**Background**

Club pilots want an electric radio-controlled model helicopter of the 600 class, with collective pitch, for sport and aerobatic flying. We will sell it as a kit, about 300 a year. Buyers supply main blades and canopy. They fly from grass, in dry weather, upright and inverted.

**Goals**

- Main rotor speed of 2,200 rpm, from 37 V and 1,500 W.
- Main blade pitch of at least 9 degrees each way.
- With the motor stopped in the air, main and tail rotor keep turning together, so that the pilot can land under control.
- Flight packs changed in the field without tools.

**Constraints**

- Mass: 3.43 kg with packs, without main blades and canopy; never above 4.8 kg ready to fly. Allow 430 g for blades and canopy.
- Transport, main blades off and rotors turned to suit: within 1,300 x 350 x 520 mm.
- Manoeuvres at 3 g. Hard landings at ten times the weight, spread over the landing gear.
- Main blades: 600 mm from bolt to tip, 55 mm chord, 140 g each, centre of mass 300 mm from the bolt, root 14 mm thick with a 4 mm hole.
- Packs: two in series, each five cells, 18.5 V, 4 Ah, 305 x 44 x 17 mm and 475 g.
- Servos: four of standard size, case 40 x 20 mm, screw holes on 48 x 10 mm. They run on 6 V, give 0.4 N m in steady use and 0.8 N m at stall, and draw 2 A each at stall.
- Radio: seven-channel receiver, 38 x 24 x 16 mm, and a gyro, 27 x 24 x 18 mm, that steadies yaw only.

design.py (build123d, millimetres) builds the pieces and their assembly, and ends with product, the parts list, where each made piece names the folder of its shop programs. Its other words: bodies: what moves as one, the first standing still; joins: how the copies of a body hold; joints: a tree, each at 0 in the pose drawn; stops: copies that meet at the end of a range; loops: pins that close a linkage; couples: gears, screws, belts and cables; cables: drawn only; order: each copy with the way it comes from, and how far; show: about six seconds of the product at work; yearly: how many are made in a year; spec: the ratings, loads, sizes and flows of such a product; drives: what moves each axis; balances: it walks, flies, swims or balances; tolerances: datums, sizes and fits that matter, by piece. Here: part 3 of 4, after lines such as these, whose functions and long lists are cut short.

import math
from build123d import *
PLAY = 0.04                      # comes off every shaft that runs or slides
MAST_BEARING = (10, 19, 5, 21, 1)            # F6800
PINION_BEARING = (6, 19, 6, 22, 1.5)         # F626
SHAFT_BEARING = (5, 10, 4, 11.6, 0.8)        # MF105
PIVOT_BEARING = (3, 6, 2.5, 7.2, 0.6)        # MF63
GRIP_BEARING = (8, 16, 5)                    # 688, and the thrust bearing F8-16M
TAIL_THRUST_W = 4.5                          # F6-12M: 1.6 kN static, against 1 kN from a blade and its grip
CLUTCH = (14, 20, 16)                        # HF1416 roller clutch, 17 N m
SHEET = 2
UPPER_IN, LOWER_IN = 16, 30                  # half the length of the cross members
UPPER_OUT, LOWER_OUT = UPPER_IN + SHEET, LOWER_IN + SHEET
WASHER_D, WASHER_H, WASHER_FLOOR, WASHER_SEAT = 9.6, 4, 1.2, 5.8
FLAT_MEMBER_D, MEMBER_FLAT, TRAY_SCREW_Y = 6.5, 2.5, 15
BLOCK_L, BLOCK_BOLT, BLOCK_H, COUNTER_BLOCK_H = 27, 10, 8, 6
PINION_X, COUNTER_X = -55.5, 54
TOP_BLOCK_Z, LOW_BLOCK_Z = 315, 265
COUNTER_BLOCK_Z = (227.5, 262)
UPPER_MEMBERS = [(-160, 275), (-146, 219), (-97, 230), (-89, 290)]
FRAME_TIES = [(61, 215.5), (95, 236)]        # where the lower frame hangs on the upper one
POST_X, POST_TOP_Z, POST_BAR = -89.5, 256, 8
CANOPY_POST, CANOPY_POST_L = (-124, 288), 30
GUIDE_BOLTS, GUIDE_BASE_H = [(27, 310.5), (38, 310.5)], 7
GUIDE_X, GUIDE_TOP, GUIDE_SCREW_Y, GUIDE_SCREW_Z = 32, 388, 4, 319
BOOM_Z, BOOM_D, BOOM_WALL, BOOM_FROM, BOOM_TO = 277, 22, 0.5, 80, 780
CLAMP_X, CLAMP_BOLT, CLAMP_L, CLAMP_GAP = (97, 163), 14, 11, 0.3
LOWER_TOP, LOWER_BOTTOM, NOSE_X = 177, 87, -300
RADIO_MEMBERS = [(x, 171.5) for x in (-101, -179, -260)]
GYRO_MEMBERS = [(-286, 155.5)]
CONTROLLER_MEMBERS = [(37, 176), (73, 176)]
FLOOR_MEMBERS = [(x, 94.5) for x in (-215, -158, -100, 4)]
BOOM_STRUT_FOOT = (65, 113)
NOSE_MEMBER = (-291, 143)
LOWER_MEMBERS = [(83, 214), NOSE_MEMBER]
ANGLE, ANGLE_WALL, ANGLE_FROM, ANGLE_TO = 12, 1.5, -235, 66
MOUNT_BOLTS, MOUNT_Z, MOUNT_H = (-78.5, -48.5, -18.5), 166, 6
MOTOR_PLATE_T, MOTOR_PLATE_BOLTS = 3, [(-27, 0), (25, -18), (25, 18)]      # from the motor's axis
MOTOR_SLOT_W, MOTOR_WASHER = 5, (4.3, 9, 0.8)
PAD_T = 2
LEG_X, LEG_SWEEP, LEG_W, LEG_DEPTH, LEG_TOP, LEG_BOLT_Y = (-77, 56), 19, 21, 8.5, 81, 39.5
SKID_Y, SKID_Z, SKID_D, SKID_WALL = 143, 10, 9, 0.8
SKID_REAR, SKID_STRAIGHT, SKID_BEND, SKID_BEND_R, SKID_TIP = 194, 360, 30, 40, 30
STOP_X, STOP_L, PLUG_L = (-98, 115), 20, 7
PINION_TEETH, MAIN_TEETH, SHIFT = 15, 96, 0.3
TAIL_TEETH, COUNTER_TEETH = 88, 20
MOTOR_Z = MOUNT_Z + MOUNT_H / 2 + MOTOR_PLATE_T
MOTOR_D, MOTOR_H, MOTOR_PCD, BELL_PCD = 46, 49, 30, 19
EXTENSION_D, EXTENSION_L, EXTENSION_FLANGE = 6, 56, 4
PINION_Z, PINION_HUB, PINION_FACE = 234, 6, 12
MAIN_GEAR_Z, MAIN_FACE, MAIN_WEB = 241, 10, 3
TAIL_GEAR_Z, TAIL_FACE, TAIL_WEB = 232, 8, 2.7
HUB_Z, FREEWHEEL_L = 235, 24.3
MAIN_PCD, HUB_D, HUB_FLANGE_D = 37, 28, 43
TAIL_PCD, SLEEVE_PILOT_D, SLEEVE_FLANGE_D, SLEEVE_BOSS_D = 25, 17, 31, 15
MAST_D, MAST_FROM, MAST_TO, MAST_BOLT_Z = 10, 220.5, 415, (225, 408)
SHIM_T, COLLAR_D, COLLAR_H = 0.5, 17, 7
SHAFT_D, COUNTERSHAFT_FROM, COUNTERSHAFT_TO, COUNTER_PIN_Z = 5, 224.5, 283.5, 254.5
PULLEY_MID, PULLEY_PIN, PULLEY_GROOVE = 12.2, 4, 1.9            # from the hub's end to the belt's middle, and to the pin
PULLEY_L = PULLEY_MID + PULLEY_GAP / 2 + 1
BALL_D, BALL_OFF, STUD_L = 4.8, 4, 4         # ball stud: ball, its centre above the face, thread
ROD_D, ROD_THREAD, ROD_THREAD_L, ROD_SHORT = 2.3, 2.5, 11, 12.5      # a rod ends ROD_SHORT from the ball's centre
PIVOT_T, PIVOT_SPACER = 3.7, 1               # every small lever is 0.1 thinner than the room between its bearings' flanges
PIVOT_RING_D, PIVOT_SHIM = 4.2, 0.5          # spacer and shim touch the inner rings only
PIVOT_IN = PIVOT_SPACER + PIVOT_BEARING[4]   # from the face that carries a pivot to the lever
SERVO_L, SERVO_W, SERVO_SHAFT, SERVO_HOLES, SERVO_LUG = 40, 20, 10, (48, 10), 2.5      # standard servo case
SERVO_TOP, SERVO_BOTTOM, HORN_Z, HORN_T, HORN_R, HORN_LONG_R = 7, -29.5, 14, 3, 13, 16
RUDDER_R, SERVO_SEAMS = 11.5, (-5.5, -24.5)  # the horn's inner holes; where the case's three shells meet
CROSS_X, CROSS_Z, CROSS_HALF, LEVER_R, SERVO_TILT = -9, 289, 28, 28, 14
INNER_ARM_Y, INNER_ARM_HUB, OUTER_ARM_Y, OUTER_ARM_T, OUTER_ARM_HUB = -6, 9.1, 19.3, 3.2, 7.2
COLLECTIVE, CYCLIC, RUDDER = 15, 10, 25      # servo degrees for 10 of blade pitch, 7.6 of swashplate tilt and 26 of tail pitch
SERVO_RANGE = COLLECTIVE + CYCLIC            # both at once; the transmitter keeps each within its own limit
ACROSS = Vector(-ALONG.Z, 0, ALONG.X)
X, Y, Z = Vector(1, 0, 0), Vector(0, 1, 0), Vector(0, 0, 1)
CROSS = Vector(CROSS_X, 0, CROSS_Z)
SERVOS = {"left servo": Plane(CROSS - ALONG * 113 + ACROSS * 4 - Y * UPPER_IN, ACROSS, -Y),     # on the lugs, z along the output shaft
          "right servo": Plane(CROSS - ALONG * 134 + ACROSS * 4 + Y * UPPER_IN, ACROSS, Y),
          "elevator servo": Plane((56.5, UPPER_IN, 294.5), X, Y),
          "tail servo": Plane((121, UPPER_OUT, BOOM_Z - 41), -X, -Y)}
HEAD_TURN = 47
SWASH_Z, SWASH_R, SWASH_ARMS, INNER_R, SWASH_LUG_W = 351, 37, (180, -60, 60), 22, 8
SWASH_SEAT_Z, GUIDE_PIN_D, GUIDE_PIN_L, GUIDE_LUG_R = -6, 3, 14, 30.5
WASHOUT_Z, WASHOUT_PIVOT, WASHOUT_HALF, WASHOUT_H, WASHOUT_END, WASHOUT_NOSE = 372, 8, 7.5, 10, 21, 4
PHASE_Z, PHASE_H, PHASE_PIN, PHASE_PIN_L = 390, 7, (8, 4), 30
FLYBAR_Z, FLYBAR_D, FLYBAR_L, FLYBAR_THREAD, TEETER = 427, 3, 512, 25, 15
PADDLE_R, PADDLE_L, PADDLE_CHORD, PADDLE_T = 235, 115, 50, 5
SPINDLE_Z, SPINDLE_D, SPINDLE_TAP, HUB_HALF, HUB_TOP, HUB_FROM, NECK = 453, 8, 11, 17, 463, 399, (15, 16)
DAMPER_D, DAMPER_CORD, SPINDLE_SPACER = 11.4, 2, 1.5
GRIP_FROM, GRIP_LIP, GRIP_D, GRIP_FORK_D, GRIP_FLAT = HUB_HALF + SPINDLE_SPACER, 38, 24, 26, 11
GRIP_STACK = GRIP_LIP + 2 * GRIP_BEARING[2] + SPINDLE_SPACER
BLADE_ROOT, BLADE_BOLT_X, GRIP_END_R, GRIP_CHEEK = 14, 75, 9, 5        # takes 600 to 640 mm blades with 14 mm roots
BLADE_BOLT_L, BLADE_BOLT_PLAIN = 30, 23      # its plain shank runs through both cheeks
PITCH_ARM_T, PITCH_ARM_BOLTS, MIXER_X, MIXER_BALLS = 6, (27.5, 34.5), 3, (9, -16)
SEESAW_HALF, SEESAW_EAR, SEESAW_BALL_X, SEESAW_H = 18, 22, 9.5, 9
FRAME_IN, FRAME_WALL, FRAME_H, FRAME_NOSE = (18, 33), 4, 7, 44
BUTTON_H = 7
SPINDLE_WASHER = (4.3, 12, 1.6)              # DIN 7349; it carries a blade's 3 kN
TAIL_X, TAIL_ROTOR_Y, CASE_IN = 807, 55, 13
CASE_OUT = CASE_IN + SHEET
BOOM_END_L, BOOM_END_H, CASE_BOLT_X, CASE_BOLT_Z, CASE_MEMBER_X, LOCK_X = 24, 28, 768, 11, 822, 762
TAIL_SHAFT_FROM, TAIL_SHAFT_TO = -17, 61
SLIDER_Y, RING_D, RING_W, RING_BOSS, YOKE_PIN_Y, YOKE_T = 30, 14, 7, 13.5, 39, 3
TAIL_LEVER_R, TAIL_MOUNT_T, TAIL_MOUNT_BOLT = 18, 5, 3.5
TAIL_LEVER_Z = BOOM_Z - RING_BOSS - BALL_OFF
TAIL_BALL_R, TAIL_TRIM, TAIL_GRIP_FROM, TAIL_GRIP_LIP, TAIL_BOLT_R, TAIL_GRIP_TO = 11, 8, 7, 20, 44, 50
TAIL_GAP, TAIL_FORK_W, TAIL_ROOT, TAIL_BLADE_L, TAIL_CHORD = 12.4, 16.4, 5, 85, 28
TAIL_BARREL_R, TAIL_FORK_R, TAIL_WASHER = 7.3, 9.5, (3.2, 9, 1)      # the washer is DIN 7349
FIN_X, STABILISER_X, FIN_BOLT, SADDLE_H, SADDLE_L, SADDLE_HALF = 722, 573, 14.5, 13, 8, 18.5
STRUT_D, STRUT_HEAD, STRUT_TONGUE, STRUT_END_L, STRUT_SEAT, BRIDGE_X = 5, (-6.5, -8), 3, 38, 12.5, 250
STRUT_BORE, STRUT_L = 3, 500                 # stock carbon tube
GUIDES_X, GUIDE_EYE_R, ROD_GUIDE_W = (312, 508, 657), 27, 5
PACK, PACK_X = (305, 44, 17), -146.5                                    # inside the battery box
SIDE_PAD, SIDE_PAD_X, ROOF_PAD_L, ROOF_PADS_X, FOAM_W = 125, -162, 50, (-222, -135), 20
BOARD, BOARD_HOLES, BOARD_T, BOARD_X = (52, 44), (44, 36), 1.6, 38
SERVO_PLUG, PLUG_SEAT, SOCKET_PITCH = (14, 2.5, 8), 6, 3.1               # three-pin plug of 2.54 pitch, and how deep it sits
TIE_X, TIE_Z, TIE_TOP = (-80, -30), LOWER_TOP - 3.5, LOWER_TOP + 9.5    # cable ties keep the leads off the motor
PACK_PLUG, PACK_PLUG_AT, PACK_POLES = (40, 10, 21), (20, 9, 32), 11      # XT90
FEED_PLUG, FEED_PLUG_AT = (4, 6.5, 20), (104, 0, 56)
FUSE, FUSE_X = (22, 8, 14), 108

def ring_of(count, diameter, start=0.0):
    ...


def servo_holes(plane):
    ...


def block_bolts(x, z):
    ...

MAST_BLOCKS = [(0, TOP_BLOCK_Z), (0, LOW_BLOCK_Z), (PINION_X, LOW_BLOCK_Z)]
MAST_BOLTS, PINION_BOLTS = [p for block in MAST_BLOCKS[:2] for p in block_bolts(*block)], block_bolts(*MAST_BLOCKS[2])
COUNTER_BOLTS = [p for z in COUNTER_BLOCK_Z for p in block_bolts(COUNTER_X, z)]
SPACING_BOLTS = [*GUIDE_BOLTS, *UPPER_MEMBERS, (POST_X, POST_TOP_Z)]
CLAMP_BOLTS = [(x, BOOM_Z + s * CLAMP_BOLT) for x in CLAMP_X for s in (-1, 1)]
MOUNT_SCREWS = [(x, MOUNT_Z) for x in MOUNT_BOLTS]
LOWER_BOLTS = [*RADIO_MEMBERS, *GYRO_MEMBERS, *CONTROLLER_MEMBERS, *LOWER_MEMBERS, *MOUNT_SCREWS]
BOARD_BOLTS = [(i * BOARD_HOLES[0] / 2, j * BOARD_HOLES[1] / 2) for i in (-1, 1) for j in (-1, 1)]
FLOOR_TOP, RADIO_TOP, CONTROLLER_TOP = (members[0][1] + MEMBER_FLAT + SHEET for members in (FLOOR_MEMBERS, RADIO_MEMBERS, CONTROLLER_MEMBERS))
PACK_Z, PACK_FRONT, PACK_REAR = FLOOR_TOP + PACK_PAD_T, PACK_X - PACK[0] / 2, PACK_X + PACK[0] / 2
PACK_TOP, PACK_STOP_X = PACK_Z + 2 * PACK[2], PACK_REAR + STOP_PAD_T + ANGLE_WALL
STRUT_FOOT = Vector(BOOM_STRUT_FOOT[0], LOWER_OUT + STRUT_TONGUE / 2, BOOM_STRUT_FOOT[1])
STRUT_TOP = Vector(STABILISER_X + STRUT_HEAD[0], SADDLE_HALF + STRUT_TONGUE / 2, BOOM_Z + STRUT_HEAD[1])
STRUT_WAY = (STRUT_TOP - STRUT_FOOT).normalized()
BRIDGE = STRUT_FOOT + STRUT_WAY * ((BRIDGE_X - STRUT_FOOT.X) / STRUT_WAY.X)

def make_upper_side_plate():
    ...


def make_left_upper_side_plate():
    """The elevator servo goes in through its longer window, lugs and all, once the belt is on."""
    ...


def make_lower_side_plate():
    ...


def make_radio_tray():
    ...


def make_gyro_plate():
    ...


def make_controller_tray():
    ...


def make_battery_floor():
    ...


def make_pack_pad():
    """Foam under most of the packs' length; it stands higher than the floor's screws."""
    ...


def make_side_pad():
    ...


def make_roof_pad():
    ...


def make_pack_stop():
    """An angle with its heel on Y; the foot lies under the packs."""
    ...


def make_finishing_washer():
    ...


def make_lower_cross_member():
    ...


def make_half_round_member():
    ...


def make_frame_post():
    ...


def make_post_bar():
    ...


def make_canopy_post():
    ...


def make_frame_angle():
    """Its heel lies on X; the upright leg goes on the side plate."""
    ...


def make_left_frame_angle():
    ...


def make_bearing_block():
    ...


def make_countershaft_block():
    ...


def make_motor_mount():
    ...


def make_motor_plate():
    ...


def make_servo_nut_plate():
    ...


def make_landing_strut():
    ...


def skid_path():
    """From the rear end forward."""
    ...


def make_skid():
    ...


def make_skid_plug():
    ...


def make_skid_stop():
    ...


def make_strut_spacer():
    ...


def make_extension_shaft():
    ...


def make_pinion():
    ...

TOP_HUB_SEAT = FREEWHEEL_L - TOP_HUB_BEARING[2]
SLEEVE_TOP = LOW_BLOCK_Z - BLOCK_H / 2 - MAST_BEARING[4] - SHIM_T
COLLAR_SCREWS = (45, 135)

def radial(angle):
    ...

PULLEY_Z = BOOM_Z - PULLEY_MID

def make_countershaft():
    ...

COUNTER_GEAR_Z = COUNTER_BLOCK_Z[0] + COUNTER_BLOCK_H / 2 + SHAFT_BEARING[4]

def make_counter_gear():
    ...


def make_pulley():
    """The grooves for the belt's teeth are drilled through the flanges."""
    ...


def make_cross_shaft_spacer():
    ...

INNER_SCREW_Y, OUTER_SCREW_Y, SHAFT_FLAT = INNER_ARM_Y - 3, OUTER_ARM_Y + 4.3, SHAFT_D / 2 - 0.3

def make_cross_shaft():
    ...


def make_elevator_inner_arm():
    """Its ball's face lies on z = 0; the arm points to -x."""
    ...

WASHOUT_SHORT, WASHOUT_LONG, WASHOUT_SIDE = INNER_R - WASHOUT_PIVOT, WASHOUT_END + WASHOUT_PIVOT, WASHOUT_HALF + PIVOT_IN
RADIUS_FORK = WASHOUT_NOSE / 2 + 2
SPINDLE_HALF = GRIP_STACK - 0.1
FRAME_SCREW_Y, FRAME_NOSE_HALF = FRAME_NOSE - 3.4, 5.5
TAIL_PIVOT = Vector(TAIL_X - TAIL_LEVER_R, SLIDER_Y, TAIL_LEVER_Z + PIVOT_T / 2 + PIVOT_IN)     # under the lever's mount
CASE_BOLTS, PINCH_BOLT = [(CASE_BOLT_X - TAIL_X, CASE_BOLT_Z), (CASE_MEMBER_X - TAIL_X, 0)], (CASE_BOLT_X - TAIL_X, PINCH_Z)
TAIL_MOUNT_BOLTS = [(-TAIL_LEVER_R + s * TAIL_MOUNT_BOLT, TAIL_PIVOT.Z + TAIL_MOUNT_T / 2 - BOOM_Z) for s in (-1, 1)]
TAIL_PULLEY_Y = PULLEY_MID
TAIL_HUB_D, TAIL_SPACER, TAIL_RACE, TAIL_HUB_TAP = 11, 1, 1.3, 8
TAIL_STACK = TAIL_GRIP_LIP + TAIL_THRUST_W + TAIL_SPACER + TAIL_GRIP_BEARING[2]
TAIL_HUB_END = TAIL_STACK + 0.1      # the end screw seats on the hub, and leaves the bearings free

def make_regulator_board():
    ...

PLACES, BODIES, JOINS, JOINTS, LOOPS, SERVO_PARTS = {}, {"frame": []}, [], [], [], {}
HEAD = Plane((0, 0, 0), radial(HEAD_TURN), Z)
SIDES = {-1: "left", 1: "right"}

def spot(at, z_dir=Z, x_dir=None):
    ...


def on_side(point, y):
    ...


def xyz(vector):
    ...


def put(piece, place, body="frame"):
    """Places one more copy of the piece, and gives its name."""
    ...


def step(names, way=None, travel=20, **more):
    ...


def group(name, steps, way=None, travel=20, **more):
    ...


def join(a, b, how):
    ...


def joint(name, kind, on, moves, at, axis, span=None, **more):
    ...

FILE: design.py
def screws(size, points, way, body="frame"):
    """Screws whose heads bear at these points and face way."""
    return step([put(size, spot(p, way), body) for p in points], way, float(size.rpartition("x")[2]) + 1)


def nuts(d, points, way, body="frame"):
    return step([put(f"Lock nut M{d}", spot(p, way), body) for p in points], way, 7)


def finished(length, points, way):
    """M3 cap screws in blue finishing washers."""
    washers = step([put("Finishing washer", spot(p, way)) for p in points], way, 5)
    return washers + screws(f"Cap screw M3x{length}", [p + way * WASHER_FLOOR for p in points], way)


def through_plate(points, y, length=8):
    """Such screws from outside, through the side plate whose outer face lies at y."""
    return finished(length, [on_side(p, y) for p in points], Y * math.copysign(1, y))


def bearing(kind, at, way, housing, outer_body, inner_body, travel=10, how="press"):
    """A bearing put in from way; at is the middle of its outer face."""
    place = spot(at, -way)
    outer, inner = put(f"{kind} outer ring", place, outer_body), put(f"{kind} inner ring", place, inner_body)
    join(outer, housing, how)
    return step([outer, inner], way, travel)


def pivot_screw(at, way, body, length=12):
    """A shim keeps its head off the bearing's outer ring."""
    return step(put("Pivot shim", spot(at, way), body), way, 3) + screws(f"Cap screw M3x{length}", [at + way * PIVOT_SHIM], way, body)


def pivoted(piece, face, way, along, body, carrier, length=12, turned_over=False):
    """A small lever on two flanged bearings. Gives its name, the steps that prepare it, and those of its spacer and its screw."""
    lever = put(piece, spot(face + way * (PIVOT_IN + PIVOT_T), -way, along) if turned_over else spot(face + way * PIVOT_IN, way, along), body)
    outside = face + way * (PIVOT_SPACER + 2 * PIVOT_BEARING[2])
    ready = step(lever) + bearing("Pivot bearing", face + way * PIVOT_SPACER, -way, lever, body, carrier, 4) + bearing("Pivot bearing", outside, way, lever, body, carrier, 4)
    return lever, ready, step(put("Pivot spacer", spot(face, way), carrier), way, 3), pivot_screw(outside, way, carrier, length)


class Ball:
    """A ball stud in the face at that point."""

    def __init__(self, face, way, body):
        self.centre, self.way, self.body = face + way * BALL_OFF, way, body
        self.name = put("Ball stud", spot(self.centre, way), body)
        self.step = step(self.name, way, STUD_L + 1)


def eye(ball, along):
    """The place of a link's eye on that ball, with its shank along that way."""
    return spot(ball.centre, ball.way - along * ball.way.dot(along), along)


ROD_L = {}


def rod_parts(name, piece, first, last, flat_about=None):
    """A rod with a ball link at each end. The first link snaps on to its ball; the last closes the loop."""
    along = (last.centre - first.centre).normalized()
    ROD_L.setdefault(piece, round((last.centre - first.centre).length - 2 * ROD_SHORT))
    links = put("Ball link", eye(first, along), name), put("Ball link", eye(last, -along), name)
    rod = put(piece, spot((first.centre + last.centre) / 2, along), name)
    join(links[0], first.name, "snap")
    joint(name, "hinge" if flat_about else "ball", first.body, name, first.centre, flat_about or along)
    LOOPS.append({"between": [name, last.body], "type": "ball", "at": xyz(last.centre), "axis": xyz(along)})
    return links, rod, along


def linkage(name, piece, first, last, flat_about=None, **way_in):
    """The rod is made up aside, with the last stud in its link; that stud is driven home as the first link snaps on."""
    links, rod, along = rod_parts(name, piece, first, last, flat_about)
    made_up = step(rod) + step(links[0], -along, 12) + step([links[1], last.name], along, 12)
    return group(name, made_up, **(way_in or {"way": last.way, "travel": 12}))


def mesh(driver_angle, driver, follower, toward):
    """The angle at which a gear stands in mesh with its driver; toward is the way from the driver to it."""
    return toward + 180 + 180 / follower - (driver_angle - toward) * driver / follower


MOTOR_TURN = mesh(HEAD_TURN, MAIN_TEETH, PINION_TEETH, 180)
COUNTER_TURN = mesh(HEAD_TURN, TAIL_TEETH, COUNTER_TEETH, 0)


# ---------------------------------------------------------------- landing gear and lower frame
def landing_gear():
    legs = [put("Landing strut", (x, 0, 0)) for x in LEG_X]
    steps = step(legs)
    for s in SIDES:
        rear = Vector(SKID_REAR, s * SKID_Y, SKID_Z)
        skid, path = put("Skid", rear), skid_path()
        stops = [put("Skid stop", spot((x, s * SKID_Y, SKID_Z), X)) for x in STOP_X]
        plugs = [put("Skid plug", spot(rear, X)), put("Skid plug", spot(rear + path @ 1, path % 1))]
        JOINS.extend([stop, skid, "press"] for stop in stops)
        JOINS.extend([plug, skid, "glue"] for plug in plugs)
        steps += group(f"{SIDES[s]} skid", step(skid) + step(stops[0], X, 310) + step(plugs[1], path % 1, 10), -X, 270)
        steps += step(stops[1], X, 100) + step(plugs[0], X, 10)
        steps += screws("Set screw M3x6", [(x + LEG_SWEEP, s * (SKID_Y + SKID_D / 2 + 6), SKID_Z) for x in LEG_X], Y * s)
    feet = [Vector(x, s * LEG_BOLT_Y, 0) for x in LEG_X for s in SIDES]
    steps = group("landing gear", steps + step([put("Strut spacer", p + Z * LEG_TOP) for p in feet], Z), -Z)
    return steps + screws("Cap screw M3x22", [p + Z * (LOWER_BOTTOM + ANGLE_WALL) for p in feet], Z) + nuts(3, [p + Z * (LEG_TOP - LEG_DEPTH) for p in feet], -Z)


def shelf(piece, members, stop=None):
    """A tray on its half-round cross members; the last member's screws also hold the stop."""
    level = members[0][1] + MEMBER_FLAT
    bars = [put("Half-round member", spot(on_side(p, -LOWER_IN), Y, Z)) for p in members]
    tray_ = put(piece, (0, 0, level))
    heads = [(p[0], s * TRAY_SCREW_Y, level + SHEET + ANGLE_WALL * bool(stop and p == members[-1])) for p in members for s in SIDES]
    return tray_, step(bars) + step(tray_, Z) + (step(stop, Z) if stop else []) + screws("Button screw M3x8", heads, Z)


def stuck(piece, place, base, way):
    """A foam pad with a sticky back."""
    pad = put(piece, place)
    join(pad, base, "glue")
    return step(pad, way, 10)


def taped(piece, pad, base, at):
    """A unit on a pad of double-sided foam tape."""
    tape, unit = put(pad, at), put(piece, Vector(at) + Z * PAD_T)
    join(tape, base, "glue")
    join(unit, tape, "glue")
    return step(tape, Z, 5) + step(unit, Z, 5)


RECEIVER, GYRO, CONTROLLER = (38, 24, 16), (27, 24, 18), (62, 30, 14)
CHANNELS = ("spare", "throttle", "elevator", "left", "right", "rudder", "gain")
RECEIVER_AT, GYRO_AT, CONTROLLER_AT = Vector(-118, -14, RADIO_TOP), Vector(-118, 14, RADIO_TOP), Vector(55, 0, CONTROLLER_TOP)
CONTROLLER_LEVEL = CONTROLLER_TOP + PAD_T + CONTROLLER[2] / 2       # of its leads
BOARD_POST = 4
BOARD_AT = Vector(BOARD_X, 0, FLOOR_TOP + BOARD_POST)


def motor_screws(first):
    """One diagonal pair. The first pair stays finger-tight until the pinion's bearing has centred the shaft."""
    points = [Vector(PINION_X + x, y, MOTOR_Z - MOTOR_PLATE_T) for x, y in ring_of(2, MOTOR_PCD, 45 if first else 135)]
    return step([put("Washer M4", spot(p, -Z)) for p in points], -Z, 5 if first else 90) + screws("Cap screw M4x10", [p - Z * MOTOR_WASHER[2] for p in points], -Z)


def motor():
    axis, turn = Vector(PINION_X, 0, MOTOR_Z), radial(MOTOR_TURN)
    top, plate = axis + Z * MOTOR_H, axis - Z * MOTOR_PLATE_T
    steps = step(put("Motor plate", plate))
    steps += step([put("Motor stator", axis), put("Motor can", axis + Z * 7.5, "motor"), put("Motor bell", spot(axis, Z, turn), "motor")], Z)
    steps += motor_screws(first=True)
    steps += step(put("Extension shaft", spot(top, Z, turn), "motor"), Z)
    steps += screws("Cap screw M3x8", [top + Vector(*p, EXTENSION_FLANGE) for p in ring_of(4, BELL_PCD, 45 + MOTOR_TURN)], Z, "motor")
    steps += step(put("Pinion", spot((PINION_X, 0, PINION_Z), Z, turn), "motor"), Z, 45)
    steps += screws("Set screw M3x4", [Vector(PINION_X, 0, PINION_Z + PINION_HUB / 2) + turn * (EXTENSION_D / 2 + 3.5)], turn, "motor")
    joint("motor", "hinge", "frame", "motor", axis, -Z)
    mount = step(put("Motor mount", (PINION_X, 0, MOUNT_Z))) + group("motor", steps, Z)
    return mount + screws("Cap screw M4x8", [axis + Vector(p) for p in MOTOR_PLATE_BOLTS], Z)


def battery_floor():
    stop = put("Pack stop", spot((PACK_STOP_X, 0, FLOOR_TOP), Z, -X))
    floor, steps = shelf("Battery floor", FLOOR_MEMBERS, stop)
    posts = [BOARD_AT + Vector(p) for p in BOARD_BOLTS]
    steps += step([put("Board standoff", p - Z * BOARD_POST) for p in posts], Z) + step(put("Regulator board", BOARD_AT), Z)
    steps += screws("Cap screw M3x12", [p + Z * BOARD_T for p in posts], Z) + nuts(3, [p - Z * (BOARD_POST + SHEET) for p in posts], -Z)
    return steps + stuck("Pack pad", (0, 0, FLOOR_TOP), floor, Z) + stuck("Stop pad", spot((PACK_REAR, 0, PACK_Z + PACK[2]), X, Z), stop, -X)


def lower_plate(s):
    """With its two spacers bonded in, and the foam that guides the packs."""
    plate = put("Lower side plate", spot((0, s * LOWER_IN + SHEET * (s > 0), 0), -Y, X))
    spacers = [put("Frame spacer", spot(on_side(p, s * UPPER_OUT), Y * s)) for p in FRAME_TIES]
    JOINS.extend([ring, plate, "glue"] for ring in spacers)
    return step(plate) + step(spacers, Y * -s, 5) + stuck("Side pad", spot((SIDE_PAD_X, s * LOWER_IN, PACK_Z + PACK[2] + s * FOAM_W / 2), Z * -s, X), plate, Y * -s)


def frame_angle(piece, s):
    return step(put(piece, (0, s * LOWER_OUT, LOWER_BOTTOM)), Y * s) + through_plate(FLOOR_MEMBERS, s * (LOWER_OUT + ANGLE_WALL), 10)


def lower_frame():
    """Each part is screwed to the right plate as it is placed; the left plate closes the frame."""
    radio, radio_steps = shelf("Radio tray", RADIO_MEMBERS)
    radio_steps += taped("Receiver", "Radio pad", radio, RECEIVER_AT) + taped("Gyro", "Radio pad", radio, GYRO_AT)
    for x in ROOF_PADS_X:
        radio_steps += stuck("Roof pad", spot((x, -FOAM_W / 2, RADIO_TOP - SHEET), Y, X), radio, -Z)
    controller, controller_steps = shelf("Controller tray", CONTROLLER_MEMBERS)
    controller_steps += taped("Motor controller", "Radio pad", controller, CONTROLLER_AT)
    steps = lower_plate(1) + group("floor", battery_floor(), -Y) + frame_angle("Frame angle", 1)
    for name, made_up, bolts in (("radio tray", radio_steps, RADIO_MEMBERS), ("gyro plate", shelf("Gyro plate", GYRO_MEMBERS)[1], GYRO_MEMBERS),
                                 ("controller tray", controller_steps, CONTROLLER_MEMBERS), ("motor mount", motor(), MOUNT_SCREWS)):
        steps += group(name, made_up, -Y) + through_plate(bolts, LOWER_OUT)
    for p in LOWER_MEMBERS:
        steps += step(put("Lower cross member", spot(on_side(p, -LOWER_IN), Y)), -Y) + through_plate([p], LOWER_OUT)
    steps += group("left lower plate", lower_plate(-1), -Y) + through_plate(LOWER_BOLTS, -LOWER_OUT) + frame_angle("Left frame angle", -1)
    return group("lower frame", steps)


# ---------------------------------------------------------------- upper frame and main drive
def servo(name, from_inside=True, travel=18, case="Servo case"):
    """A servo with its lugs against a side plate, two nut plates and four screws."""
    plane = SERVOS[name]
    way = -plane.z_dir
    SERVO_PARTS[name] = [put(case, plane.location), put("Servo output", plane.location, name)]
    steps = step(SERVO_PARTS[name], way, travel)
    holes = servo_holes(plane)
    middles = [(holes[0] + holes[1]) / 2, (holes[2] + holes[3]) / 2]
    nut_at, head_at, outward = (-SERVO_LUG, SHEET, plane.z_dir) if from_inside else (SHEET, -SERVO_LUG, way)
    steps += step([put("Servo nut plate", spot(p + plane.z_dir * nut_at, -outward, plane.x_dir)) for p in middles], -outward, 5)
    joint(name, "hinge", "frame", name, plane.origin, plane.z_dir, SERVO_RANGE if from_inside else RUDDER)
    return steps + screws("Cap screw M2.5x8", [p + plane.z_dir * head_at for p in holes], outward)


def horn(name):
    plane = SERVOS[name]
    place = plane.location * Rot(0, 0, 90 * (name == "elevator servo"))
    lever = put("Servo horn", place, name)
    join(lever, SERVO_PARTS[name][1], "press")      # pushed on to a spline
    return step(lever, plane.z_dir, 7) + screws("Button screw M3x6", [plane.origin + plane.z_dir * (HORN_Z + HORN_T)], plane.z_dir, name)


def side_plate(s):
    plate = put("Upper side plate" if s > 0 else "Left upper side plate", spot((0, s * UPPER_IN + SHEET * (s > 0), 0), -Y, X))
    steps = step(plate) + bearing("Shaft bearing", CROSS + Y * s * (UPPER_IN - SHAFT_BEARING[4]), Y * -s, plate, "frame", "cross shaft", how="glue")
    steps += servo(f"{SIDES[s]} servo") + horn(f"{SIDES[s]} servo")
    steps += step(put("Canopy post", spot(on_side(CANOPY_POST, s * UPPER_OUT), Y * s)), Y * s)
    return steps + screws("Button screw M3x8", [on_side(CANOPY_POST, s * UPPER_IN)], Y * -s)


def block(name, piece, height, at, way, kind, size, body):
    """A bearing block with its bearing's flange toward way."""
    housing = put(piece, spot(on_side(at, 0), way, X))
    return [{"group": name, "steps": step(housing) + bearing(kind, on_side(at, 0) + way * (height / 2 + size[4]), way, housing, "frame", body)}]


def pinned(part, at, way, body, length):
    pin = put(f"Lock pin 2x{length}", spot(at - way * length / 2, way), body)
    join(pin, part, "press")
    return step(pin, way, length + 2)


def countershaft():
    turn, at = radial(COUNTER_TURN), lambda z: Vector(COUNTER_X, 0, z)
    shaft = put("Countershaft", spot(at(COUNTERSHAFT_FROM), Z, turn), "countershaft")
    steps = step(shaft) + step(put("Counter gear", spot(at(COUNTER_GEAR_Z), Z, turn), "countershaft"), -Z, 32) + pinned(shaft, at(COUNTER_PIN_Z), turn, "countershaft", 8)
    for z, way, name in zip(COUNTER_BLOCK_Z, (Z, -Z), ("lower countershaft block", "upper countershaft block")):
        steps += block(name, "Countershaft block", COUNTER_BLOCK_H, (COUNTER_X, z), way, "Shaft bearing", SHAFT_BEARING, "countershaft") + step("@" + name, -way, 28)
    steps += step(put("Pulley", spot(at(PULLEY_Z), Z, turn), "countershaft"), Z, 22) + pinned(shaft, at(PULLEY_Z + PULLEY_PIN), turn, "countershaft", 8)
    joint("countershaft", "hinge", "frame", "countershaft", at(COUNTER_PIN_Z), -Z)
    return steps + step(put("E-clip", at(PULLEY_Z + PULLEY_L + 0.05), "countershaft"), -X, 8)


BALLS = {}


def cross_shaft():
    body = "cross shaft"
    steps = step(put("Cross shaft", spot(CROSS, Y, X), body)) + step(put("Elevator inner arm", spot(CROSS + Y * INNER_ARM_Y, Y, X), body), -Y, 25)
    steps += screws("Set screw M3x4", [CROSS + Y * INNER_SCREW_Y + X * (SHAFT_FLAT + 4)], X, body)
    steps += step(put("Cross shaft spacer", spot(CROSS + Y * (INNER_ARM_Y + 0.05), Y), body), Y, 36)
    BALLS["front"] = Ball(CROSS + Y * INNER_ARM_Y - X * LEVER_R, Y, body)
    joint(body, "hinge", "frame", body, CROSS, Y)
    return steps + BALLS["front"].step


def swash_guide():
    heads = [(GUIDE_X + SHEET, s * GUIDE_SCREW_Y, GUIDE_SCREW_Z) for s in SIDES]
    return step(put("Swash guide", spot((GUIDE_X, 0, GUIDE_SCREW_Z), X, Y)), X, 10) + screws("Cap screw M3x8", heads, X)


def main_gears():
    on_mast = lambda z, way=Z: spot((0, 0, z), way, HEAD.x_dir)
    bolts = lambda circle, z: [Vector(*p, z) for p in ring_of(4, circle, 45 + HEAD_TURN)]
    hub, clutch = put("Freewheel hub", on_mast(HUB_Z), "rotor"), put("Roller clutch", on_mast(HUB_Z + TOP_HUB_SEAT - CLUTCH[2]), "rotor")
    sleeve = put("Freewheel sleeve", on_mast(MAST_FROM), "rotor")
    join(clutch, hub, "press")
    wheel = step(hub) + step(clutch, -Z, 24) + bearing("Lower hub bearing", Z * HUB_Z, -Z, hub, "rotor", "rotor")
    wheel += bearing("Upper hub bearing", Z * (HUB_Z + FREEWHEEL_L), Z, hub, "rotor", "rotor") + step(put("Main gear", on_mast(MAIN_GEAR_Z + MAIN_FACE, -Z), "rotor"), Z)
    wheel += screws("Countersunk screw M3x8", bolts(MAIN_PCD, MAIN_GEAR_Z + MAIN_FACE), Z, "rotor")
    steps = step(sleeve) + step(put("Tail drive gear", on_mast(TAIL_GEAR_Z), "rotor"), Z, 30) + screws("Countersunk screw M3x6", bolts(TAIL_PCD, TAIL_GEAR_Z + TAIL_WEB), Z, "rotor")
    return steps + group("main gear", wheel, Z, 28) + step(put("Mast shim", on_mast(SLEEVE_TOP), "rotor"), Z)


def cross_bolt(z, half, length):
    middle = Z * z
    return screws(f"Cap screw M3x{length}", [middle + HEAD.y_dir * half], HEAD.y_dir, "rotor") + nuts(3, [middle - HEAD.y_dir * half], -HEAD.y_dir, "rotor")


def counter_screws(s):
    return through_plate(COUNTER_BOLTS[1::2], s * UPPER_OUT) + screws("Button screw M3x8", [on_side(p, s * UPPER_OUT) for p in COUNTER_BOLTS[::2]], Y * s)

def upper_frame():
    """Each part is screwed to the right plate as it is placed. The boom clamps hang on their bolts, which get their nuts once the belt is taut."""
    steps = side_plate(1) + servo("tail servo", from_inside=False, case="Tail servo case") + horn("tail servo")
    BALLS["tail horn"] = Ball(SERVOS["tail servo"].origin - Y * (HORN_Z + HORN_T) + Z * RUDDER_R, -Y, "tail servo")
    steps += BALLS["tail horn"].step + group("cross shaft", cross_shaft(), -Y)
    for name, at, way, kind, size, body in zip(("top block", "lower block", "pinion block"), MAST_BLOCKS, (Z, -Z, Z), ("Mast bearing", "Mast bearing", "Pinion bearing"),
                                               (MAST_BEARING, MAST_BEARING, PINION_BEARING), ("rotor", "rotor", "motor")):
        steps += block(name, "Bearing block", BLOCK_H, at, way, kind, size, body) + step("@" + name, -Y, 35) + through_plate(block_bolts(*at), UPPER_OUT)
    post = step(put("Post bar", (POST_X, 0, POST_TOP_Z))) + step(put("Frame post", (POST_X, 0, MOTOR_Z)), -Z) + screws("Cap screw M3x14", [(POST_X, 0, POST_TOP_Z + POST_BAR / 2)], Z)
    steps += group("countershaft", countershaft(), -Y, 45) + counter_screws(1)
    steps += step(put("Guide base", (GUIDE_X, 0, GUIDE_BOLTS[0][1])), -Y, 35) + through_plate(GUIDE_BOLTS, UPPER_OUT)
    steps += group("post", post, -Y, 35) + through_plate([(POST_X, POST_TOP_Z)], UPPER_OUT)
    for p in UPPER_MEMBERS:
        steps += step(put("Upper cross member", spot(on_side(p, -UPPER_IN), Y)), -Y, 35) + through_plate([p], UPPER_OUT)
    steps += through_plate(CLAMP_BOLTS, UPPER_OUT, 45)
    for s in (1, -1):
        steps += step([put("Boom clamp", spot((x, 0, BOOM_Z), Y * s, X)) for x in CLAMP_X], -Y, 45)
    steps += group("left plate", side_plate(-1), -Y, 40) + through_plate(MAST_BOLTS + PINION_BOLTS + SPACING_BOLTS, -UPPER_OUT) + counter_screws(-1)
    steps += group("gears", main_gears(), path=[[-14, 0, 0], [0, 0, -70]])
    steps += step(put("Mast", spot(Z * MAST_FROM, Z, HEAD.x_dir), "rotor"), Z, 110) + cross_bolt(MAST_BOLT_Z[0], SLEEVE_BOSS_D / 2, 20)
    collar = Z * (TOP_BLOCK_Z + BLOCK_H / 2 + MAST_BEARING[4])
    steps += step(put("Mast collar", spot(collar, Z, radial(180)), "rotor"), Z, 100)
    for angle in COLLAR_SCREWS:
        steps += screws("Set screw M3x4", [collar + Z * COLLAR_H / 2 + radial(angle + 180) * ((MAST_D - PLAY) / 2 + 4)], radial(angle + 180), "rotor")
    joint("main rotor", "hinge", "frame", "rotor", Z * TOP_BLOCK_Z, -Z)
    steps = group("upper frame", steps, Z, 110) + screws("Cap screw M3x14", [(POST_X, 0, MOUNT_Z - MOUNT_H / 2)], -Z)
    for p in FRAME_TIES:
        steps += step(put("Upper cross member", spot(on_side(p, -UPPER_IN), Y)), path=[[0, 0, CONTROLLER_TOP + 24 - p[1]], [60, 0, 0]])
        steps += through_plate([p], LOWER_OUT, 22) + through_plate([p], -LOWER_OUT, 22)
    # The pinion's block is slid for a paper's thickness of backlash and tightened; then the motor's screws, through the floor's window.
    join("Pinion bearing inner ring-1", "Extension shaft-1", "glue")
    return steps + motor_screws(first=False)


def levers():
    """The elevator servo, which closes the way to the belt's pulley; its outer arm, the two side levers, and the push-pull rods."""
    body, plane = "cross shaft", SERVOS["elevator servo"]
    steps = servo("elevator servo", travel=50) + step(put("Elevator outer arm", spot(CROSS + Y * OUTER_ARM_Y, Y, X), body), Y, 12)
    steps += screws("Set screw M3x4", [CROSS + Y * OUTER_SCREW_Y + X * (SHAFT_FLAT + 4)], X, body)
    fitted, screwed = horn("elevator servo")
    with_rods = step(fitted["put"])
    for k in (-1, 1):
        first = Ball(plane.origin + Y * HORN_Z + Z * k * HORN_R, -Y, "elevator servo")
        last = Ball(CROSS + Y * (OUTER_ARM_Y + OUTER_ARM_T) + Z * k * HORN_R, Y, body)
        with_rods += first.step + linkage(f"{'upper' if k > 0 else 'lower'} elevator rod", "Elevator rod", first, last, Y, way=-Y, travel=8)
    steps += group("elevator horn", with_rods, Y, 7) + [screwed]
    for s, name in SIDES.items():
        lever, plane = f"{name} lever", SERVOS[f"{name} servo"]
        face, outside = CROSS + Y * s * CROSS_HALF, CROSS + Y * s * (CROSS_HALF + PIVOT_IN + PIVOT_T)
        _, ready, ring, screw = pivoted("Side lever", face, Y * s, X, lever, body, turned_over=s > 0)
        BALLS[name] = Ball(outside + X * LEVER_R, Y * s, lever)
        steps += ring + group(lever, ready + BALLS[name].step, Y * s, 10) + screw
        joint(lever, "hinge", "frame", lever, face, Y)
        for k in (-1, 1):
            first = Ball(plane.origin + Y * s * (HORN_Z + HORN_T) + ACROSS * k * HORN_R, Y * s, f"{name} servo")
            steps += first.step + linkage(f"{'upper' if k > 0 else 'lower'} {name} rod", f"{name.title()} push rod", first, Ball(outside + ACROSS * k * HORN_R, Y * s, lever), Y)
    return steps


# ---------------------------------------------------------------- swashplate, washout and head
HEAD_SIDES = {"first": HEAD, "second": Plane((0, 0, 0), -HEAD.x_dir, Z)}
SWASH = Z * SWASH_Z


def swashplate():
    outer, inner = put("Swash outer ring", SWASH, "swash outer"), put("Swash inner ring", spot(SWASH, Z, HEAD.x_dir), "swash inner")
    steps = step(outer) + bearing("Swash bearing", SWASH + Z * SWASH_SEAT_Z, Z, outer, "swash outer", "swash inner", 20, "glue") + step(inner, Z)
    join(inner, "Swash bearing inner ring-1", "glue")
    race = put("Swash ball race", SWASH, "swash inner")
    join(race, inner, "glue")
    pin = put("Guide pin", spot(SWASH + X * (GUIDE_LUG_R - 4), X), "swash outer")
    join(pin, outer, "press")
    studs = []
    for name, plane in HEAD_SIDES.items():
        BALLS[f"{name} radius"] = Ball(SWASH - plane.x_dir * (INNER_R - BALL_OFF), -plane.x_dir, "swash inner")
        BALLS[f"{name} pitch"] = Ball(SWASH - plane.y_dir * (INNER_R - BALL_OFF), -plane.y_dir, "swash inner")
        studs += BALLS[f"{name} radius"].step + BALLS[f"{name} pitch"].step
    steps[-1:] = group("swash inner ring", step(inner) + step([race, put("Swash ball", SWASH, "swash ball")], Z, 10) + studs, Z)
    steps = group("swashplate", steps + step(pin, X, 8), Z, 85) + swash_guide()
    joint("collective", "slide", "rotor", "swash ball", SWASH, Z, 8.5)
    joint("cyclic", "ball", "swash ball", "swash inner", SWASH, Z)
    joint("swash bearing", "hinge", "swash inner", "swash outer", SWASH, Z)
    LOOPS.append({"between": ["frame", "swash outer"], "type": "slot", "at": xyz(SWASH + X * 1.2), "axis": xyz(X), "along": xyz(Z)})
    for name, angle in zip(("front", "left", "right"), SWASH_ARMS):
        top = Ball(SWASH + radial(angle) * (SWASH_R - BALL_OFF), radial(angle), "swash outer")
        steps += linkage(f"{name} swash rod", "Swash rod", BALLS[name], top, Y if name == "front" else None)
    return steps


def washout():
    centre = Z * WASHOUT_Z
    steps = step(put("Washout base", spot(centre, Z, HEAD.x_dir), "washout base"))
    joint("washout base", "slide", "rotor", "washout base", centre, Z, 7)
    for name, plane in HEAD_SIDES.items():
        u, v, body, link_body = plane.x_dir, plane.y_dir, f"{name} washout arm", f"{name} radius link"
        face, knuckle = centre - u * WASHOUT_PIVOT + v * WASHOUT_HALF, centre - u * INNER_R
        lever, ready, ring, screw = pivoted("Washout arm", face, v, u, body, "washout base")
        ball = BALLS[f"{name} radius"]
        link, pin = put("Radius link", spot(ball.centre, u, v), link_body), put("Lock pin 2x8", spot(knuckle - v * RADIUS_FORK, v), body)
        join(pin, lever, "press")
        join(link, ball.name, "snap")
        BALLS[f"{name} washout"] = Ball(centre + u * WASHOUT_END + v * (WASHOUT_SIDE + PIVOT_T / 2), u, body)
        steps += ring + group(body, ready + step(link, -Z, 10) + step(pin, -v, 10) + BALLS[f"{name} washout"].step, v, 10) + screw
        joint(body, "hinge", "washout base", body, face, v)
        joint(link_body, "ball", "swash inner", link_body, ball.centre, Z)
        LOOPS.extend({"between": [link_body, body], "at": xyz(knuckle + v * s * (RADIUS_FORK - 1)), "axis": xyz(v)} for s in SIDES)      # both cheeks of the fork
    base = put("Phasing base", spot(Z * PHASE_Z, Z, HEAD.x_dir), "rotor")
    pins = [put("Phasing pin", p.from_local_coords((*PHASE_PIN, PHASE_Z + PHASE_H - PHASE_PIN_L)), "rotor") for p in HEAD_SIDES.values()]
    JOINS.extend([pin, base, "press"] for pin in pins)
    steps = group("washout", steps, Z, 75) + group("phasing base", step(base) + step(pins, -Z, 10), Z, 50)
    for plane in HEAD_SIDES.values():
        steps += screws("Set screw M3x5", [Z * (PHASE_Z + PHASE_H / 2) + plane.y_dir * ((MAST_D - PLAY) / 2 + 5)], plane.y_dir, "rotor")
    return steps


def flybar():
    centre = Z * FLYBAR_Z
    seesaw, ready, mounting = put("Seesaw", spot(centre, Z, HEAD.x_dir), "seesaw"), [], []
    for name, plane in HEAD_SIDES.items():
        u, v = plane.x_dir, plane.y_dir
        face = centre + u * NECK[0] / 2
        outside = face + u * (PIVOT_SPACER + 2 * PIVOT_BEARING[2])
        ready += bearing("Pivot bearing", face + u * PIVOT_SPACER, -u, seesaw, "seesaw", "rotor", 4) + bearing("Pivot bearing", outside, u, seesaw, "seesaw", "rotor", 4)
        ready += bearing("Pivot bearing", centre + v * (SEESAW_HALF + PIVOT_BEARING[4]), v, seesaw, "seesaw", "flybar", 4)
        mounting += step(put("Pivot spacer", spot(face, u), "rotor"), -Z, 35) + pivot_screw(outside, u, "rotor")
        BALLS[f"{name} seesaw"] = Ball(centre - u * SEESAW_BALL_X - v * SEESAW_EAR, -v, "seesaw")
        ready += BALLS[f"{name} seesaw"].step
    steps = group("seesaw", step(seesaw) + ready, -Z, 40) + mounting
    joint("teeter", "hinge", "rotor", "seesaw", centre, HEAD.x_dir, TEETER)
    joint("flybar pitch", "hinge", "seesaw", "flybar", centre, HEAD.y_dir)
    later = step(put("Control frame", spot(centre, Z, HEAD.x_dir), "flybar"), -Z, 40)
    later += step([put("Flybar spacer", spot(centre + p.y_dir * (SEESAW_HALF + PIVOT_BEARING[4] + 0.05), p.y_dir), "flybar") for p in HEAD_SIDES.values()], -Z, 10)
    later += step(put("Flybar", spot(centre, HEAD.y_dir), "flybar"), HEAD.y_dir, FLYBAR_L / 2 + 50)
    for plane in HEAD_SIDES.values():
        u, v = plane.x_dir, plane.y_dir
        later += screws("Set screw M3x4", [centre + v * FRAME_SCREW_Y + u * (FLYBAR_D / 2 + 4)], u, "flybar")
        root = centre + v * PADDLE_R
        later += step(put("Paddle nut", spot(root, -v), "flybar"), v, FLYBAR_THREAD) + step(put("Paddle", spot(root, v, u), "flybar"), v, FLYBAR_THREAD)
    return steps, later


def grip(name, plane):
    """One blade grip with its bearings, pitch arm and mixing arm."""
    u, v, body, mixer, centre = plane.x_dir, plane.y_dir, f"{name} grip", f"{name} mixing arm", Z * SPINDLE_Z
    at, width = lambda x: centre + u * x, GRIP_BEARING[2]
    holder = put("Main grip", spot(centre, u, Z), body)
    ready = step(holder) + bearing("Grip bearing", at(GRIP_FROM), -u, holder, body, "rotor")
    ready += step([put("Thrust bearing seat race", spot(at(GRIP_LIP), u), body), put("Thrust bearing cage and race", spot(at(GRIP_LIP + 1.5), u), "rotor")], u, 50)
    ready += step(put("Spindle spacer", spot(at(GRIP_LIP + width), u), "rotor"), u, 45) + bearing("Grip bearing", at(GRIP_STACK), u, holder, body, "rotor", 45)
    ready += step(put("Pitch arm", spot(centre - v * GRIP_FLAT, -v, u), body), -v)
    ready += screws("Cap screw M3x10", [at(x) - v * (GRIP_FLAT + PITCH_ARM_T) for x in PITCH_ARM_BOLTS], -v, body)
    face = at(MIXER_X) - v * (GRIP_FLAT + PITCH_ARM_T)
    _, bearings, ring, screw = pivoted("Mixing arm", face, -v, u, mixer, body)
    ready += ring + group(mixer, bearings, -v, 10) + screw
    joint(f"{name} blade pitch", "hinge", "rotor", body, at(GRIP_LIP), u)
    joint(mixer, "hinge", body, mixer, face, v)
    for key, x in zip(("swash", "flybar"), MIXER_BALLS):
        BALLS[f"{name} {key} mixer"] = Ball(face + u * x - v * (PIVOT_IN + PIVOT_T), -v, mixer)
    steps = step([put("Damper", spot(at(HUB_HALF - 1.5 * DAMPER_CORD), u), "rotor")], u, 40) + step([put("Damper", spot(at(HUB_HALF - 0.5 * DAMPER_CORD), u), "rotor")], u, 40)
    steps += step(put("Spindle spacer", spot(at(HUB_HALF), u), "rotor"), u, 40) + group(body, ready, u, 60)
    steps += step(put("Spindle washer", spot(at(GRIP_STACK), u), "rotor"), u, 40) + screws("Cap screw M4x10", [at(GRIP_STACK + SPINDLE_WASHER[2])], u, "rotor")
    cheek = Z * (BLADE_ROOT / 2 + GRIP_CHEEK)
    return steps + step(put("Blade bolt", at(BLADE_BOLT_X) + cheek, body), Z, BLADE_BOLT_L + 1) + nuts(4, [at(BLADE_BOLT_X) - cheek], -Z, body)


def head():
    seesaw, bar = flybar()
    steps = step(put("Centre hub", spot(Z * SPINDLE_Z, Z, HEAD.x_dir), "rotor")) + seesaw
    steps += step(put("Spindle", spot(Z * SPINDLE_Z - HEAD.x_dir * SPINDLE_HALF, HEAD.x_dir), "rotor"), HEAD.x_dir, 80)
    for name, plane in HEAD_SIDES.items():
        steps += grip(name, plane)
        first, last = BALLS[f"{name} seesaw"], BALLS[f"{name} flybar mixer"]
        along, body = (last.centre - first.centre).normalized(), f"{name} double link"
        link = put("Double link", eye(first, along), body)
        join(link, first.name, "snap")
        joint(body, "ball", "seesaw", body, first.centre, along)
        LOOPS.append({"between": [body, last.body], "type": "ball", "at": xyz(last.centre), "axis": xyz(along)})
        steps += step([link, last.name], last.way, 10)
    steps += bar + step(put("Head button", Z * HUB_TOP, "rotor"), Z) + screws("Cap screw M3x8", [Z * (HUB_TOP + BUTTON_H - 3)], Z, "rotor")
    steps = group("head", steps, Z, 30) + cross_bolt(MAST_BOLT_Z[1], NECK[1] / 2, 22)
    for name, plane in HEAD_SIDES.items():
        first, last = BALLS[f"{name} pitch"], BALLS[f"{name} swash mixer"]
        steps += linkage(f"{name} pitch rod", "Pitch rod", first, last, path=[xyz(last.way * 4.3), xyz((last.centre - first.centre) * 1.2)])
        top = Ball(Z * FLYBAR_Z + plane.x_dir * (FRAME_IN[0] + FRAME_WALL), plane.x_dir, "flybar")
        steps += linkage(f"{name} washout rod", "Washout rod", BALLS[f"{name} washout"], top)
    return steps


# ---------------------------------------------------------------- tail
TAIL = Vector(TAIL_X, 0, BOOM_Z)


def tail_grip(name, s):
    """The grip that points up (s = 1) or down, with its blade and link."""
    body, span, centre = f"{name} tail grip", Z * s, TAIL + Y * TAIL_ROTOR_Y
    nose = Vector(s * math.cos(math.radians(TAIL_TRIM)), -math.sin(math.radians(TAIL_TRIM)), 0)
    across, at = span.cross(nose), lambda r: centre + span * r
    holder = put("Tail grip", spot(centre, span, nose), body)
    ball = Ball(at(TAIL_GRIP_FROM) + X * s * TAIL_BALL_R, -span, body)
    ready = step(holder) + bearing("Tail grip bearing", at(TAIL_GRIP_FROM), -span, holder, body, "tail shaft") + ball.step
    ready += step([put("Tail thrust bearing seat race", spot(at(TAIL_GRIP_LIP), span), body),
                   put("Tail thrust bearing cage and race", spot(at(TAIL_GRIP_LIP + TAIL_RACE), span), "tail shaft")], span, 34)
    ready += step(put("Tail grip spacer", spot(at(TAIL_GRIP_LIP + TAIL_THRUST_W), span), "tail shaft"), span, 30)
    ready += bearing("Tail grip bearing", at(TAIL_STACK), span, holder, body, "tail shaft", 30)
    steps = group(body, ready, span, 30) + step(put("Tail hub washer", spot(at(TAIL_HUB_END), span), "tail shaft"), span, 26)
    steps += screws("Cap screw M3x8", [at(TAIL_HUB_END + TAIL_WASHER[2])], span, "tail shaft")
    bolt = at(TAIL_BOLT_R)
    steps += step([put("Blade spacer", spot(bolt + across * k * TAIL_ROOT / 2, across * k), body) for k in (-1, 1)], span, 12)
    steps += step(put("Tail blade", spot(bolt, span, nose), body), span, 15)
    steps += screws("Cap screw M3x22", [bolt + across * s * TAIL_FORK_W / 2], across * s, body) + nuts(3, [bolt - across * s * TAIL_FORK_W / 2], across * -s, body)
    joint(f"{name} tail blade pitch", "hinge", "tail shaft", body, at(TAIL_GRIP_LIP), span)
    knuckle, link_body = Vector(ball.centre.X, YOKE_PIN_Y, ball.centre.Z), f"{name} tail link"
    link = put("Tail link", spot(ball.centre, span, -Y), link_body)
    join(link, ball.name, "snap")
    joint(link_body, "hinge", body, link_body, ball.centre, Z)
    LOOPS.append({"between": [link_body, "slider"], "at": xyz(knuckle), "axis": xyz(Z)})
    seat = knuckle - span * (TAIL_GRIP_FROM - BALL_OFF - YOKE_T / 2)
    linked = step(link, X * s, 12) + step(put("Link bush", spot(seat, span), "slider"), span, 5) + screws("Cap screw M2x6", [seat + span * 3], span, "slider")
    return steps, linked


def tail_slider():
    centre = TAIL + Y * SLIDER_Y
    ring, sleeve, yoke = put("Slider ring", spot(centre, Y, -Z), "slider ring"), put("Slider sleeve", spot(centre, Y, X), "slider"), put("Pitch yoke", spot(centre + Y * RING_W / 2, Y, X), "slider")
    steps = step(ring)
    for s in SIDES:
        steps += bearing("Slider bearing", centre + Y * s * RING_W / 2, Y * s, ring, "slider ring", "slider", 5)
    join(yoke, sleeve, "glue")
    joint("tail pitch", "slide", "tail shaft", "slider", centre, Y, 5.2)
    joint("slider bearing", "hinge", "slider", "slider ring", centre, Y)
    return steps + step(sleeve, -Y, 22) + step(yoke, Y, 12) + Ball(centre - Z * RING_BOSS, -Z, "slider ring").step


def case_plate(s):
    plate = put("Tail case plate", spot(TAIL + Y * (s * CASE_IN + SHEET * (s > 0)), -Y, X))
    return step(plate) + bearing("Shaft bearing", TAIL + Y * s * (CASE_IN - SHAFT_BEARING[4]), Y * -s, plate, "frame", "tail shaft", how="glue")


def case_screws(s, bolts=CASE_BOLTS):
    return screws("Cap screw M3x6", [TAIL + on_side(p, s * CASE_OUT) for p in bolts], Y * s)


def close_case():
    """The left plate goes on after the belt; the pinch bolt runs through both plates."""
    steps = step(put("Tail shaft spacer", spot(TAIL + Y * (TAIL_PULLEY_Y - PULLEY_L - 0.05), -Y), "tail shaft"), -Y, 15)
    steps += group("left case plate", case_plate(-1), -Y, 15) + case_screws(-1)
    return steps + screws("Cap screw M3x35", [TAIL + on_side(PINCH_BOLT, CASE_OUT)], Y) + nuts(3, [TAIL + on_side(PINCH_BOLT, -CASE_OUT)], -Y)


def tail_case():
    """Still open on the left, so that the endless belt can be laid over its pulley."""
    body, end = "tail shaft", put("Boom end", spot((BOOM_TO - BOOM_END_L, 0, BOOM_Z), X, Z))
    shaft = put("Tail shaft", spot(TAIL + Y * TAIL_SHAFT_FROM, Y, X), body)
    axle = step(shaft) + step(put("Pulley", spot(TAIL + Y * TAIL_PULLEY_Y, -Y, X), body), -Y, 32) + pinned(shaft, TAIL + Y * (TAIL_PULLEY_Y - PULLEY_PIN), X, body, 8)
    steps = case_plate(1) + step(put("Tail lever mount", TAIL_PIVOT), Y) + screws("Cap screw M2.5x6", [TAIL + on_side(p, CASE_IN) for p in TAIL_MOUNT_BOLTS], -Y)
    steps += step(end, -Y) + case_screws(1, CASE_BOLTS[:1]) + step(put("Case member", spot((CASE_MEMBER_X, -CASE_IN, BOOM_Z), Y)), -Y) + case_screws(1, CASE_BOLTS[1:])
    steps += group("tail shaft", axle, -Y, 55)
    joint("tail rotor", "hinge", "frame", body, TAIL, Y)
    steps += group("slider", tail_slider(), Y, 40)
    _, ready, ring, screw = pivoted("Tail lever", TAIL_PIVOT, -Z, X, "tail lever", "frame", 16, turned_over=True)
    steps += ring + group("tail lever", ready, -Z, 10) + screw + nuts(3, [TAIL_PIVOT + Z * TAIL_MOUNT_T], Z)
    joint("tail lever", "hinge", "frame", "tail lever", TAIL_PIVOT, Z)
    LOOPS.append({"between": ["tail lever", "slider ring"], "type": "slot", "at": [TAIL_X, SLIDER_Y, TAIL_LEVER_Z], "axis": xyz(X), "along": xyz(Z)})
    hub = TAIL + Y * TAIL_ROTOR_Y
    (upper, upper_link), (lower, lower_link) = tail_grip("upper", 1), tail_grip("lower", -1)
    steps += step(put("Tail hub", hub, body), Y, 15) + screws("Set screw M3x4", [hub + X * (SHAFT_FLAT + 4)], X, body)
    return steps + upper + lower + upper_link + lower_link


def fins():
    steps = []
    for x, way, cap, sheet in ((FIN_X, -Y, "Fin cap", "Vertical fin"), (STABILISER_X, Z, "Strut cap", "Horizontal fin")):
        centre, across = Vector(x, 0, BOOM_Z), way.cross(X)
        halves = put(cap, spot(centre, -way, X)), put("Fin saddle", spot(centre, way, X))
        steps += step(halves[0], -way, 14) + step(halves[1], way, 14) + step(put(sheet, spot(centre + way * SADDLE_H, way, X)), way)
        steps += finished(22, [centre + way * (SADDLE_H + SHEET) + across * k * FIN_BOLT for k in (-1, 1)], way)
    return steps


def boom_struts():
    bridge = put("Strut bridge", spot((BRIDGE.X, 0, BRIDGE.Z), Vector(STRUT_WAY.X, 0, STRUT_WAY.Z), Y))
    steps, bolts = step(bridge), []
    for s in SIDES:
        foot, top, along = [Vector(p.X, s * p.Y, p.Z) for p in (STRUT_FOOT, STRUT_TOP, STRUT_WAY)]
        rod = put("Boom strut", spot((foot + top - along * STRUT_L) / 2, along))
        join(rod, bridge, "glue")
        steps += step(rod, -along, 340)
        for at, way, sideways in ((foot, along, Y * s), (top, -along, Y * -s)):
            end = put("Strut end", spot(at, way, sideways - way * sideways.dot(way)))
            join(end, rod, "glue")
            steps += step(end, -way, 25)
        bolts += screws("Cap screw M3x10", [foot + Y * s * STRUT_TONGUE / 2], Y * s) + screws("Cap screw M3x8", [top + Y * s * STRUT_TONGUE / 2], Y * s)
    member = step(put("Lower cross member", spot(on_side(BOOM_STRUT_FOOT, -LOWER_IN), Y)), X)
    return member + group("boom struts", steps, path=[[20, 0, -20], [60, 0, -20]]) + bolts


def tail():
    boom = put("Tail boom", spot((BOOM_FROM, 0, BOOM_Z), X, Z))
    steps = step(boom)
    last = Ball(Vector(TAIL_PIVOT.X, SLIDER_Y - TAIL_LEVER_R, TAIL_LEVER_Z - PIVOT_T / 2), -Z, "tail lever")
    first = BALLS["tail horn"]
    guides = []
    for x in GUIDES_X:
        rod = first.centre + (last.centre - first.centre) * ((x - first.centre.X) / (last.centre.X - first.centre.X))
        guides.append(put("Rod guide", spot((x, 0, BOOM_Z), X, rod - Vector(x, 0, BOOM_Z))))
        join(guides[-1], boom, "glue")
    steps += step(guides, -X, 600) + group("tail case", tail_case(), X, 30) + screws("Cap screw M2.5x4", [(LOCK_X, 0, BOOM_Z + BOOM_END_H / 2)], Z)
    links, rod, along = rod_parts("tail pushrod", "Tail pushrod", first, last)
    steps += fins() + step([links[1], last.name], -Z, 10) + step(rod, -along, 680) + step(links[0], -along, 12)
    join("Boom end-1", boom, "clamp")
    # The belt is drawn through the boom with its quarter turn and laid over both pulleys, whose shafts are still open at one end; then the boom is pulled aft and clamped.
    steps = group("tail", steps, X, 110) + step(put("Belt", (COUNTER_X, 0, BOOM_Z)), in_place="threaded") + close_case()
    return steps + nuts(3, [on_side(p, -UPPER_OUT) for p in CLAMP_BOLTS], -Y) + boom_struts()


def packs():
    """They slide in from the nose between the foam pads, up to the stop; the strap shuts the nose."""
    cells, strap = [put("Flight pack", (PACK_X, 0, PACK_Z + k * PACK[2])) for k in (0, 1)], put("Pack strap", (0, 0, 0))
    JOINS.extend([strap, part, "tie"] for part in ("Battery floor-1", f"Lower cross member-{LOWER_MEMBERS.index(NOSE_MEMBER) + 1}"))
    return step(cells[0], -X, 320) + step(cells[1], -X, 320) + step(strap, in_place="tied")


# ---------------------------------------------------------------- plugs
def socket(channel):
    """The floor of that channel's socket in the receiver, or of the gyro's socket for the tail servo."""
    if channel == "tail":
        return GYRO_AT + Vector(GYRO[0] / 2 - PLUG_SEAT, 0, PAD_T + GYRO[2] / 2)
    return RECEIVER_AT + Vector(PLUG_SEAT - RECEIVER[0] / 2, (CHANNELS.index(channel) - (len(CHANNELS) - 1) / 2) * SOCKET_PITCH, PAD_T + RECEIVER[2] / 2)


def plugs():
    steps = []
    for channel in (*CHANNELS[1:], "tail"):
        unit, way = ("Gyro-1", X) if channel == "tail" else ("Receiver-1", -X)
        plug = put("Servo plug", spot(socket(channel), Z, way))
        join(plug, unit, "press")      # held by the spring of its contacts
        steps += step(plug, way, PLUG_SEAT)
    ties = []
    for s, plate in ((1, "Lower side plate-1"), (-1, "Lower side plate-2")):
        for x in TIE_X:
            ties.append(put("Cable tie", spot((x, s * LOWER_OUT, TIE_Z), Z, X * -s)))
            join(ties[-1], plate, "tie")
    steps += step(ties, in_place="tied") + step(put("Fuse holder", (FUSE_X, 0, CONTROLLER_LEVEL)), X, 10)
    return steps + step([*(put("Pack plug", (PACK_PLUG_AT[0], s * PACK_PLUG_AT[1], PACK_PLUG_AT[2])) for s in SIDES), put("Regulator plug", FEED_PLUG_AT)], -Z, 10)


ORDER = lower_frame() + upper_frame() + landing_gear() + tail() + levers() + swashplate() + washout() + head() + packs() + plugs()


def copies(name, piece):
    return [place * piece for place in PLACES[name]]


if __name__ == "__main__":
    assembly = Compound(children=[
        *copies("Landing strut", make_landing_strut()),  # Landing strut
        *copies("Skid", make_skid()),  # Skid
        *copies("Skid stop", make_skid_stop()),  # Skid stop
        *copies("Skid plug", make_skid_plug()),  # Skid plug
        *copies("Strut spacer", make_strut_spacer()),  # Strut spacer
        *copies("Half-round member", make_half_round_member()),  # Half-round member
        *copies("Battery floor", make_battery_floor()),  # Battery floor
        *copies("Pack stop", make_pack_stop()),  # Pack stop
        *copies("Pack pad", make_pack_pad()),  # Pack pad
        *copies("Side pad", make_side_pad()),  # Side pad
        *copies("Roof pad", make_roof_pad()),  # Roof pad
        *copies("Regulator board", make_regulator_board()),  # Regulator board
        *copies("Radio tray", make_radio_tray()),  # Radio tray
        *copies("Controller tray", make_controller_tray()),  # Controller tray
        *copies("Lower side plate", make_lower_side_plate()),  # Lower side plate
        *copies("Gyro plate", make_gyro_plate()),  # Gyro plate
        *copies("Motor plate", make_motor_plate()),  # Motor plate
        *copies("Extension shaft", make_extension_shaft()),  # Extension shaft
        *copies("Pinion", make_pinion()),  # Pinion
        *copies("Motor mount", make_motor_mount()),  # Motor mount
        *copies("Lower cross member", make_lower_cross_member()),  # Lower cross member
        *copies("Finishing washer", make_finishing_washer()),  # Finishing washer
        *copies("Frame angle", make_frame_angle()),  # Frame angle
        *copies("Left frame angle", make_left_frame_angle()),  # Left frame angle
        *copies("Upper side plate", make_upper_side_plate()),  # Upper side plate
        *copies("Left upper side plate", make_left_upper_side_plate()),  # Left upper side plate
        *copies("Servo nut plate", make_servo_nut_plate()),  # Servo nut plate
        *copies("Canopy post", make_canopy_post()),  # Canopy post
        *copies("Cross shaft", make_cross_shaft()),  # Cross shaft
        *copies("Elevator inner arm", make_elevator_inner_arm()),  # Elevator inner arm
        *copies("Cross shaft spacer", make_cross_shaft_spacer()),  # Cross shaft spacer
        *copies("Bearing block", make_bearing_block()),  # Bearing block
        *copies("Post bar", make_post_bar()),  # Post bar
        *copies("Frame post", make_frame_post()),  # Frame post
        *copies("Countershaft", make_countershaft()),  # Countershaft
        *copies("Counter gear", make_counter_gear()),  # Counter gear
        *copies("Countershaft block", make_countershaft_block()),  # Countershaft block
        *copies("Pulley", make_pulley()),  # Pulley
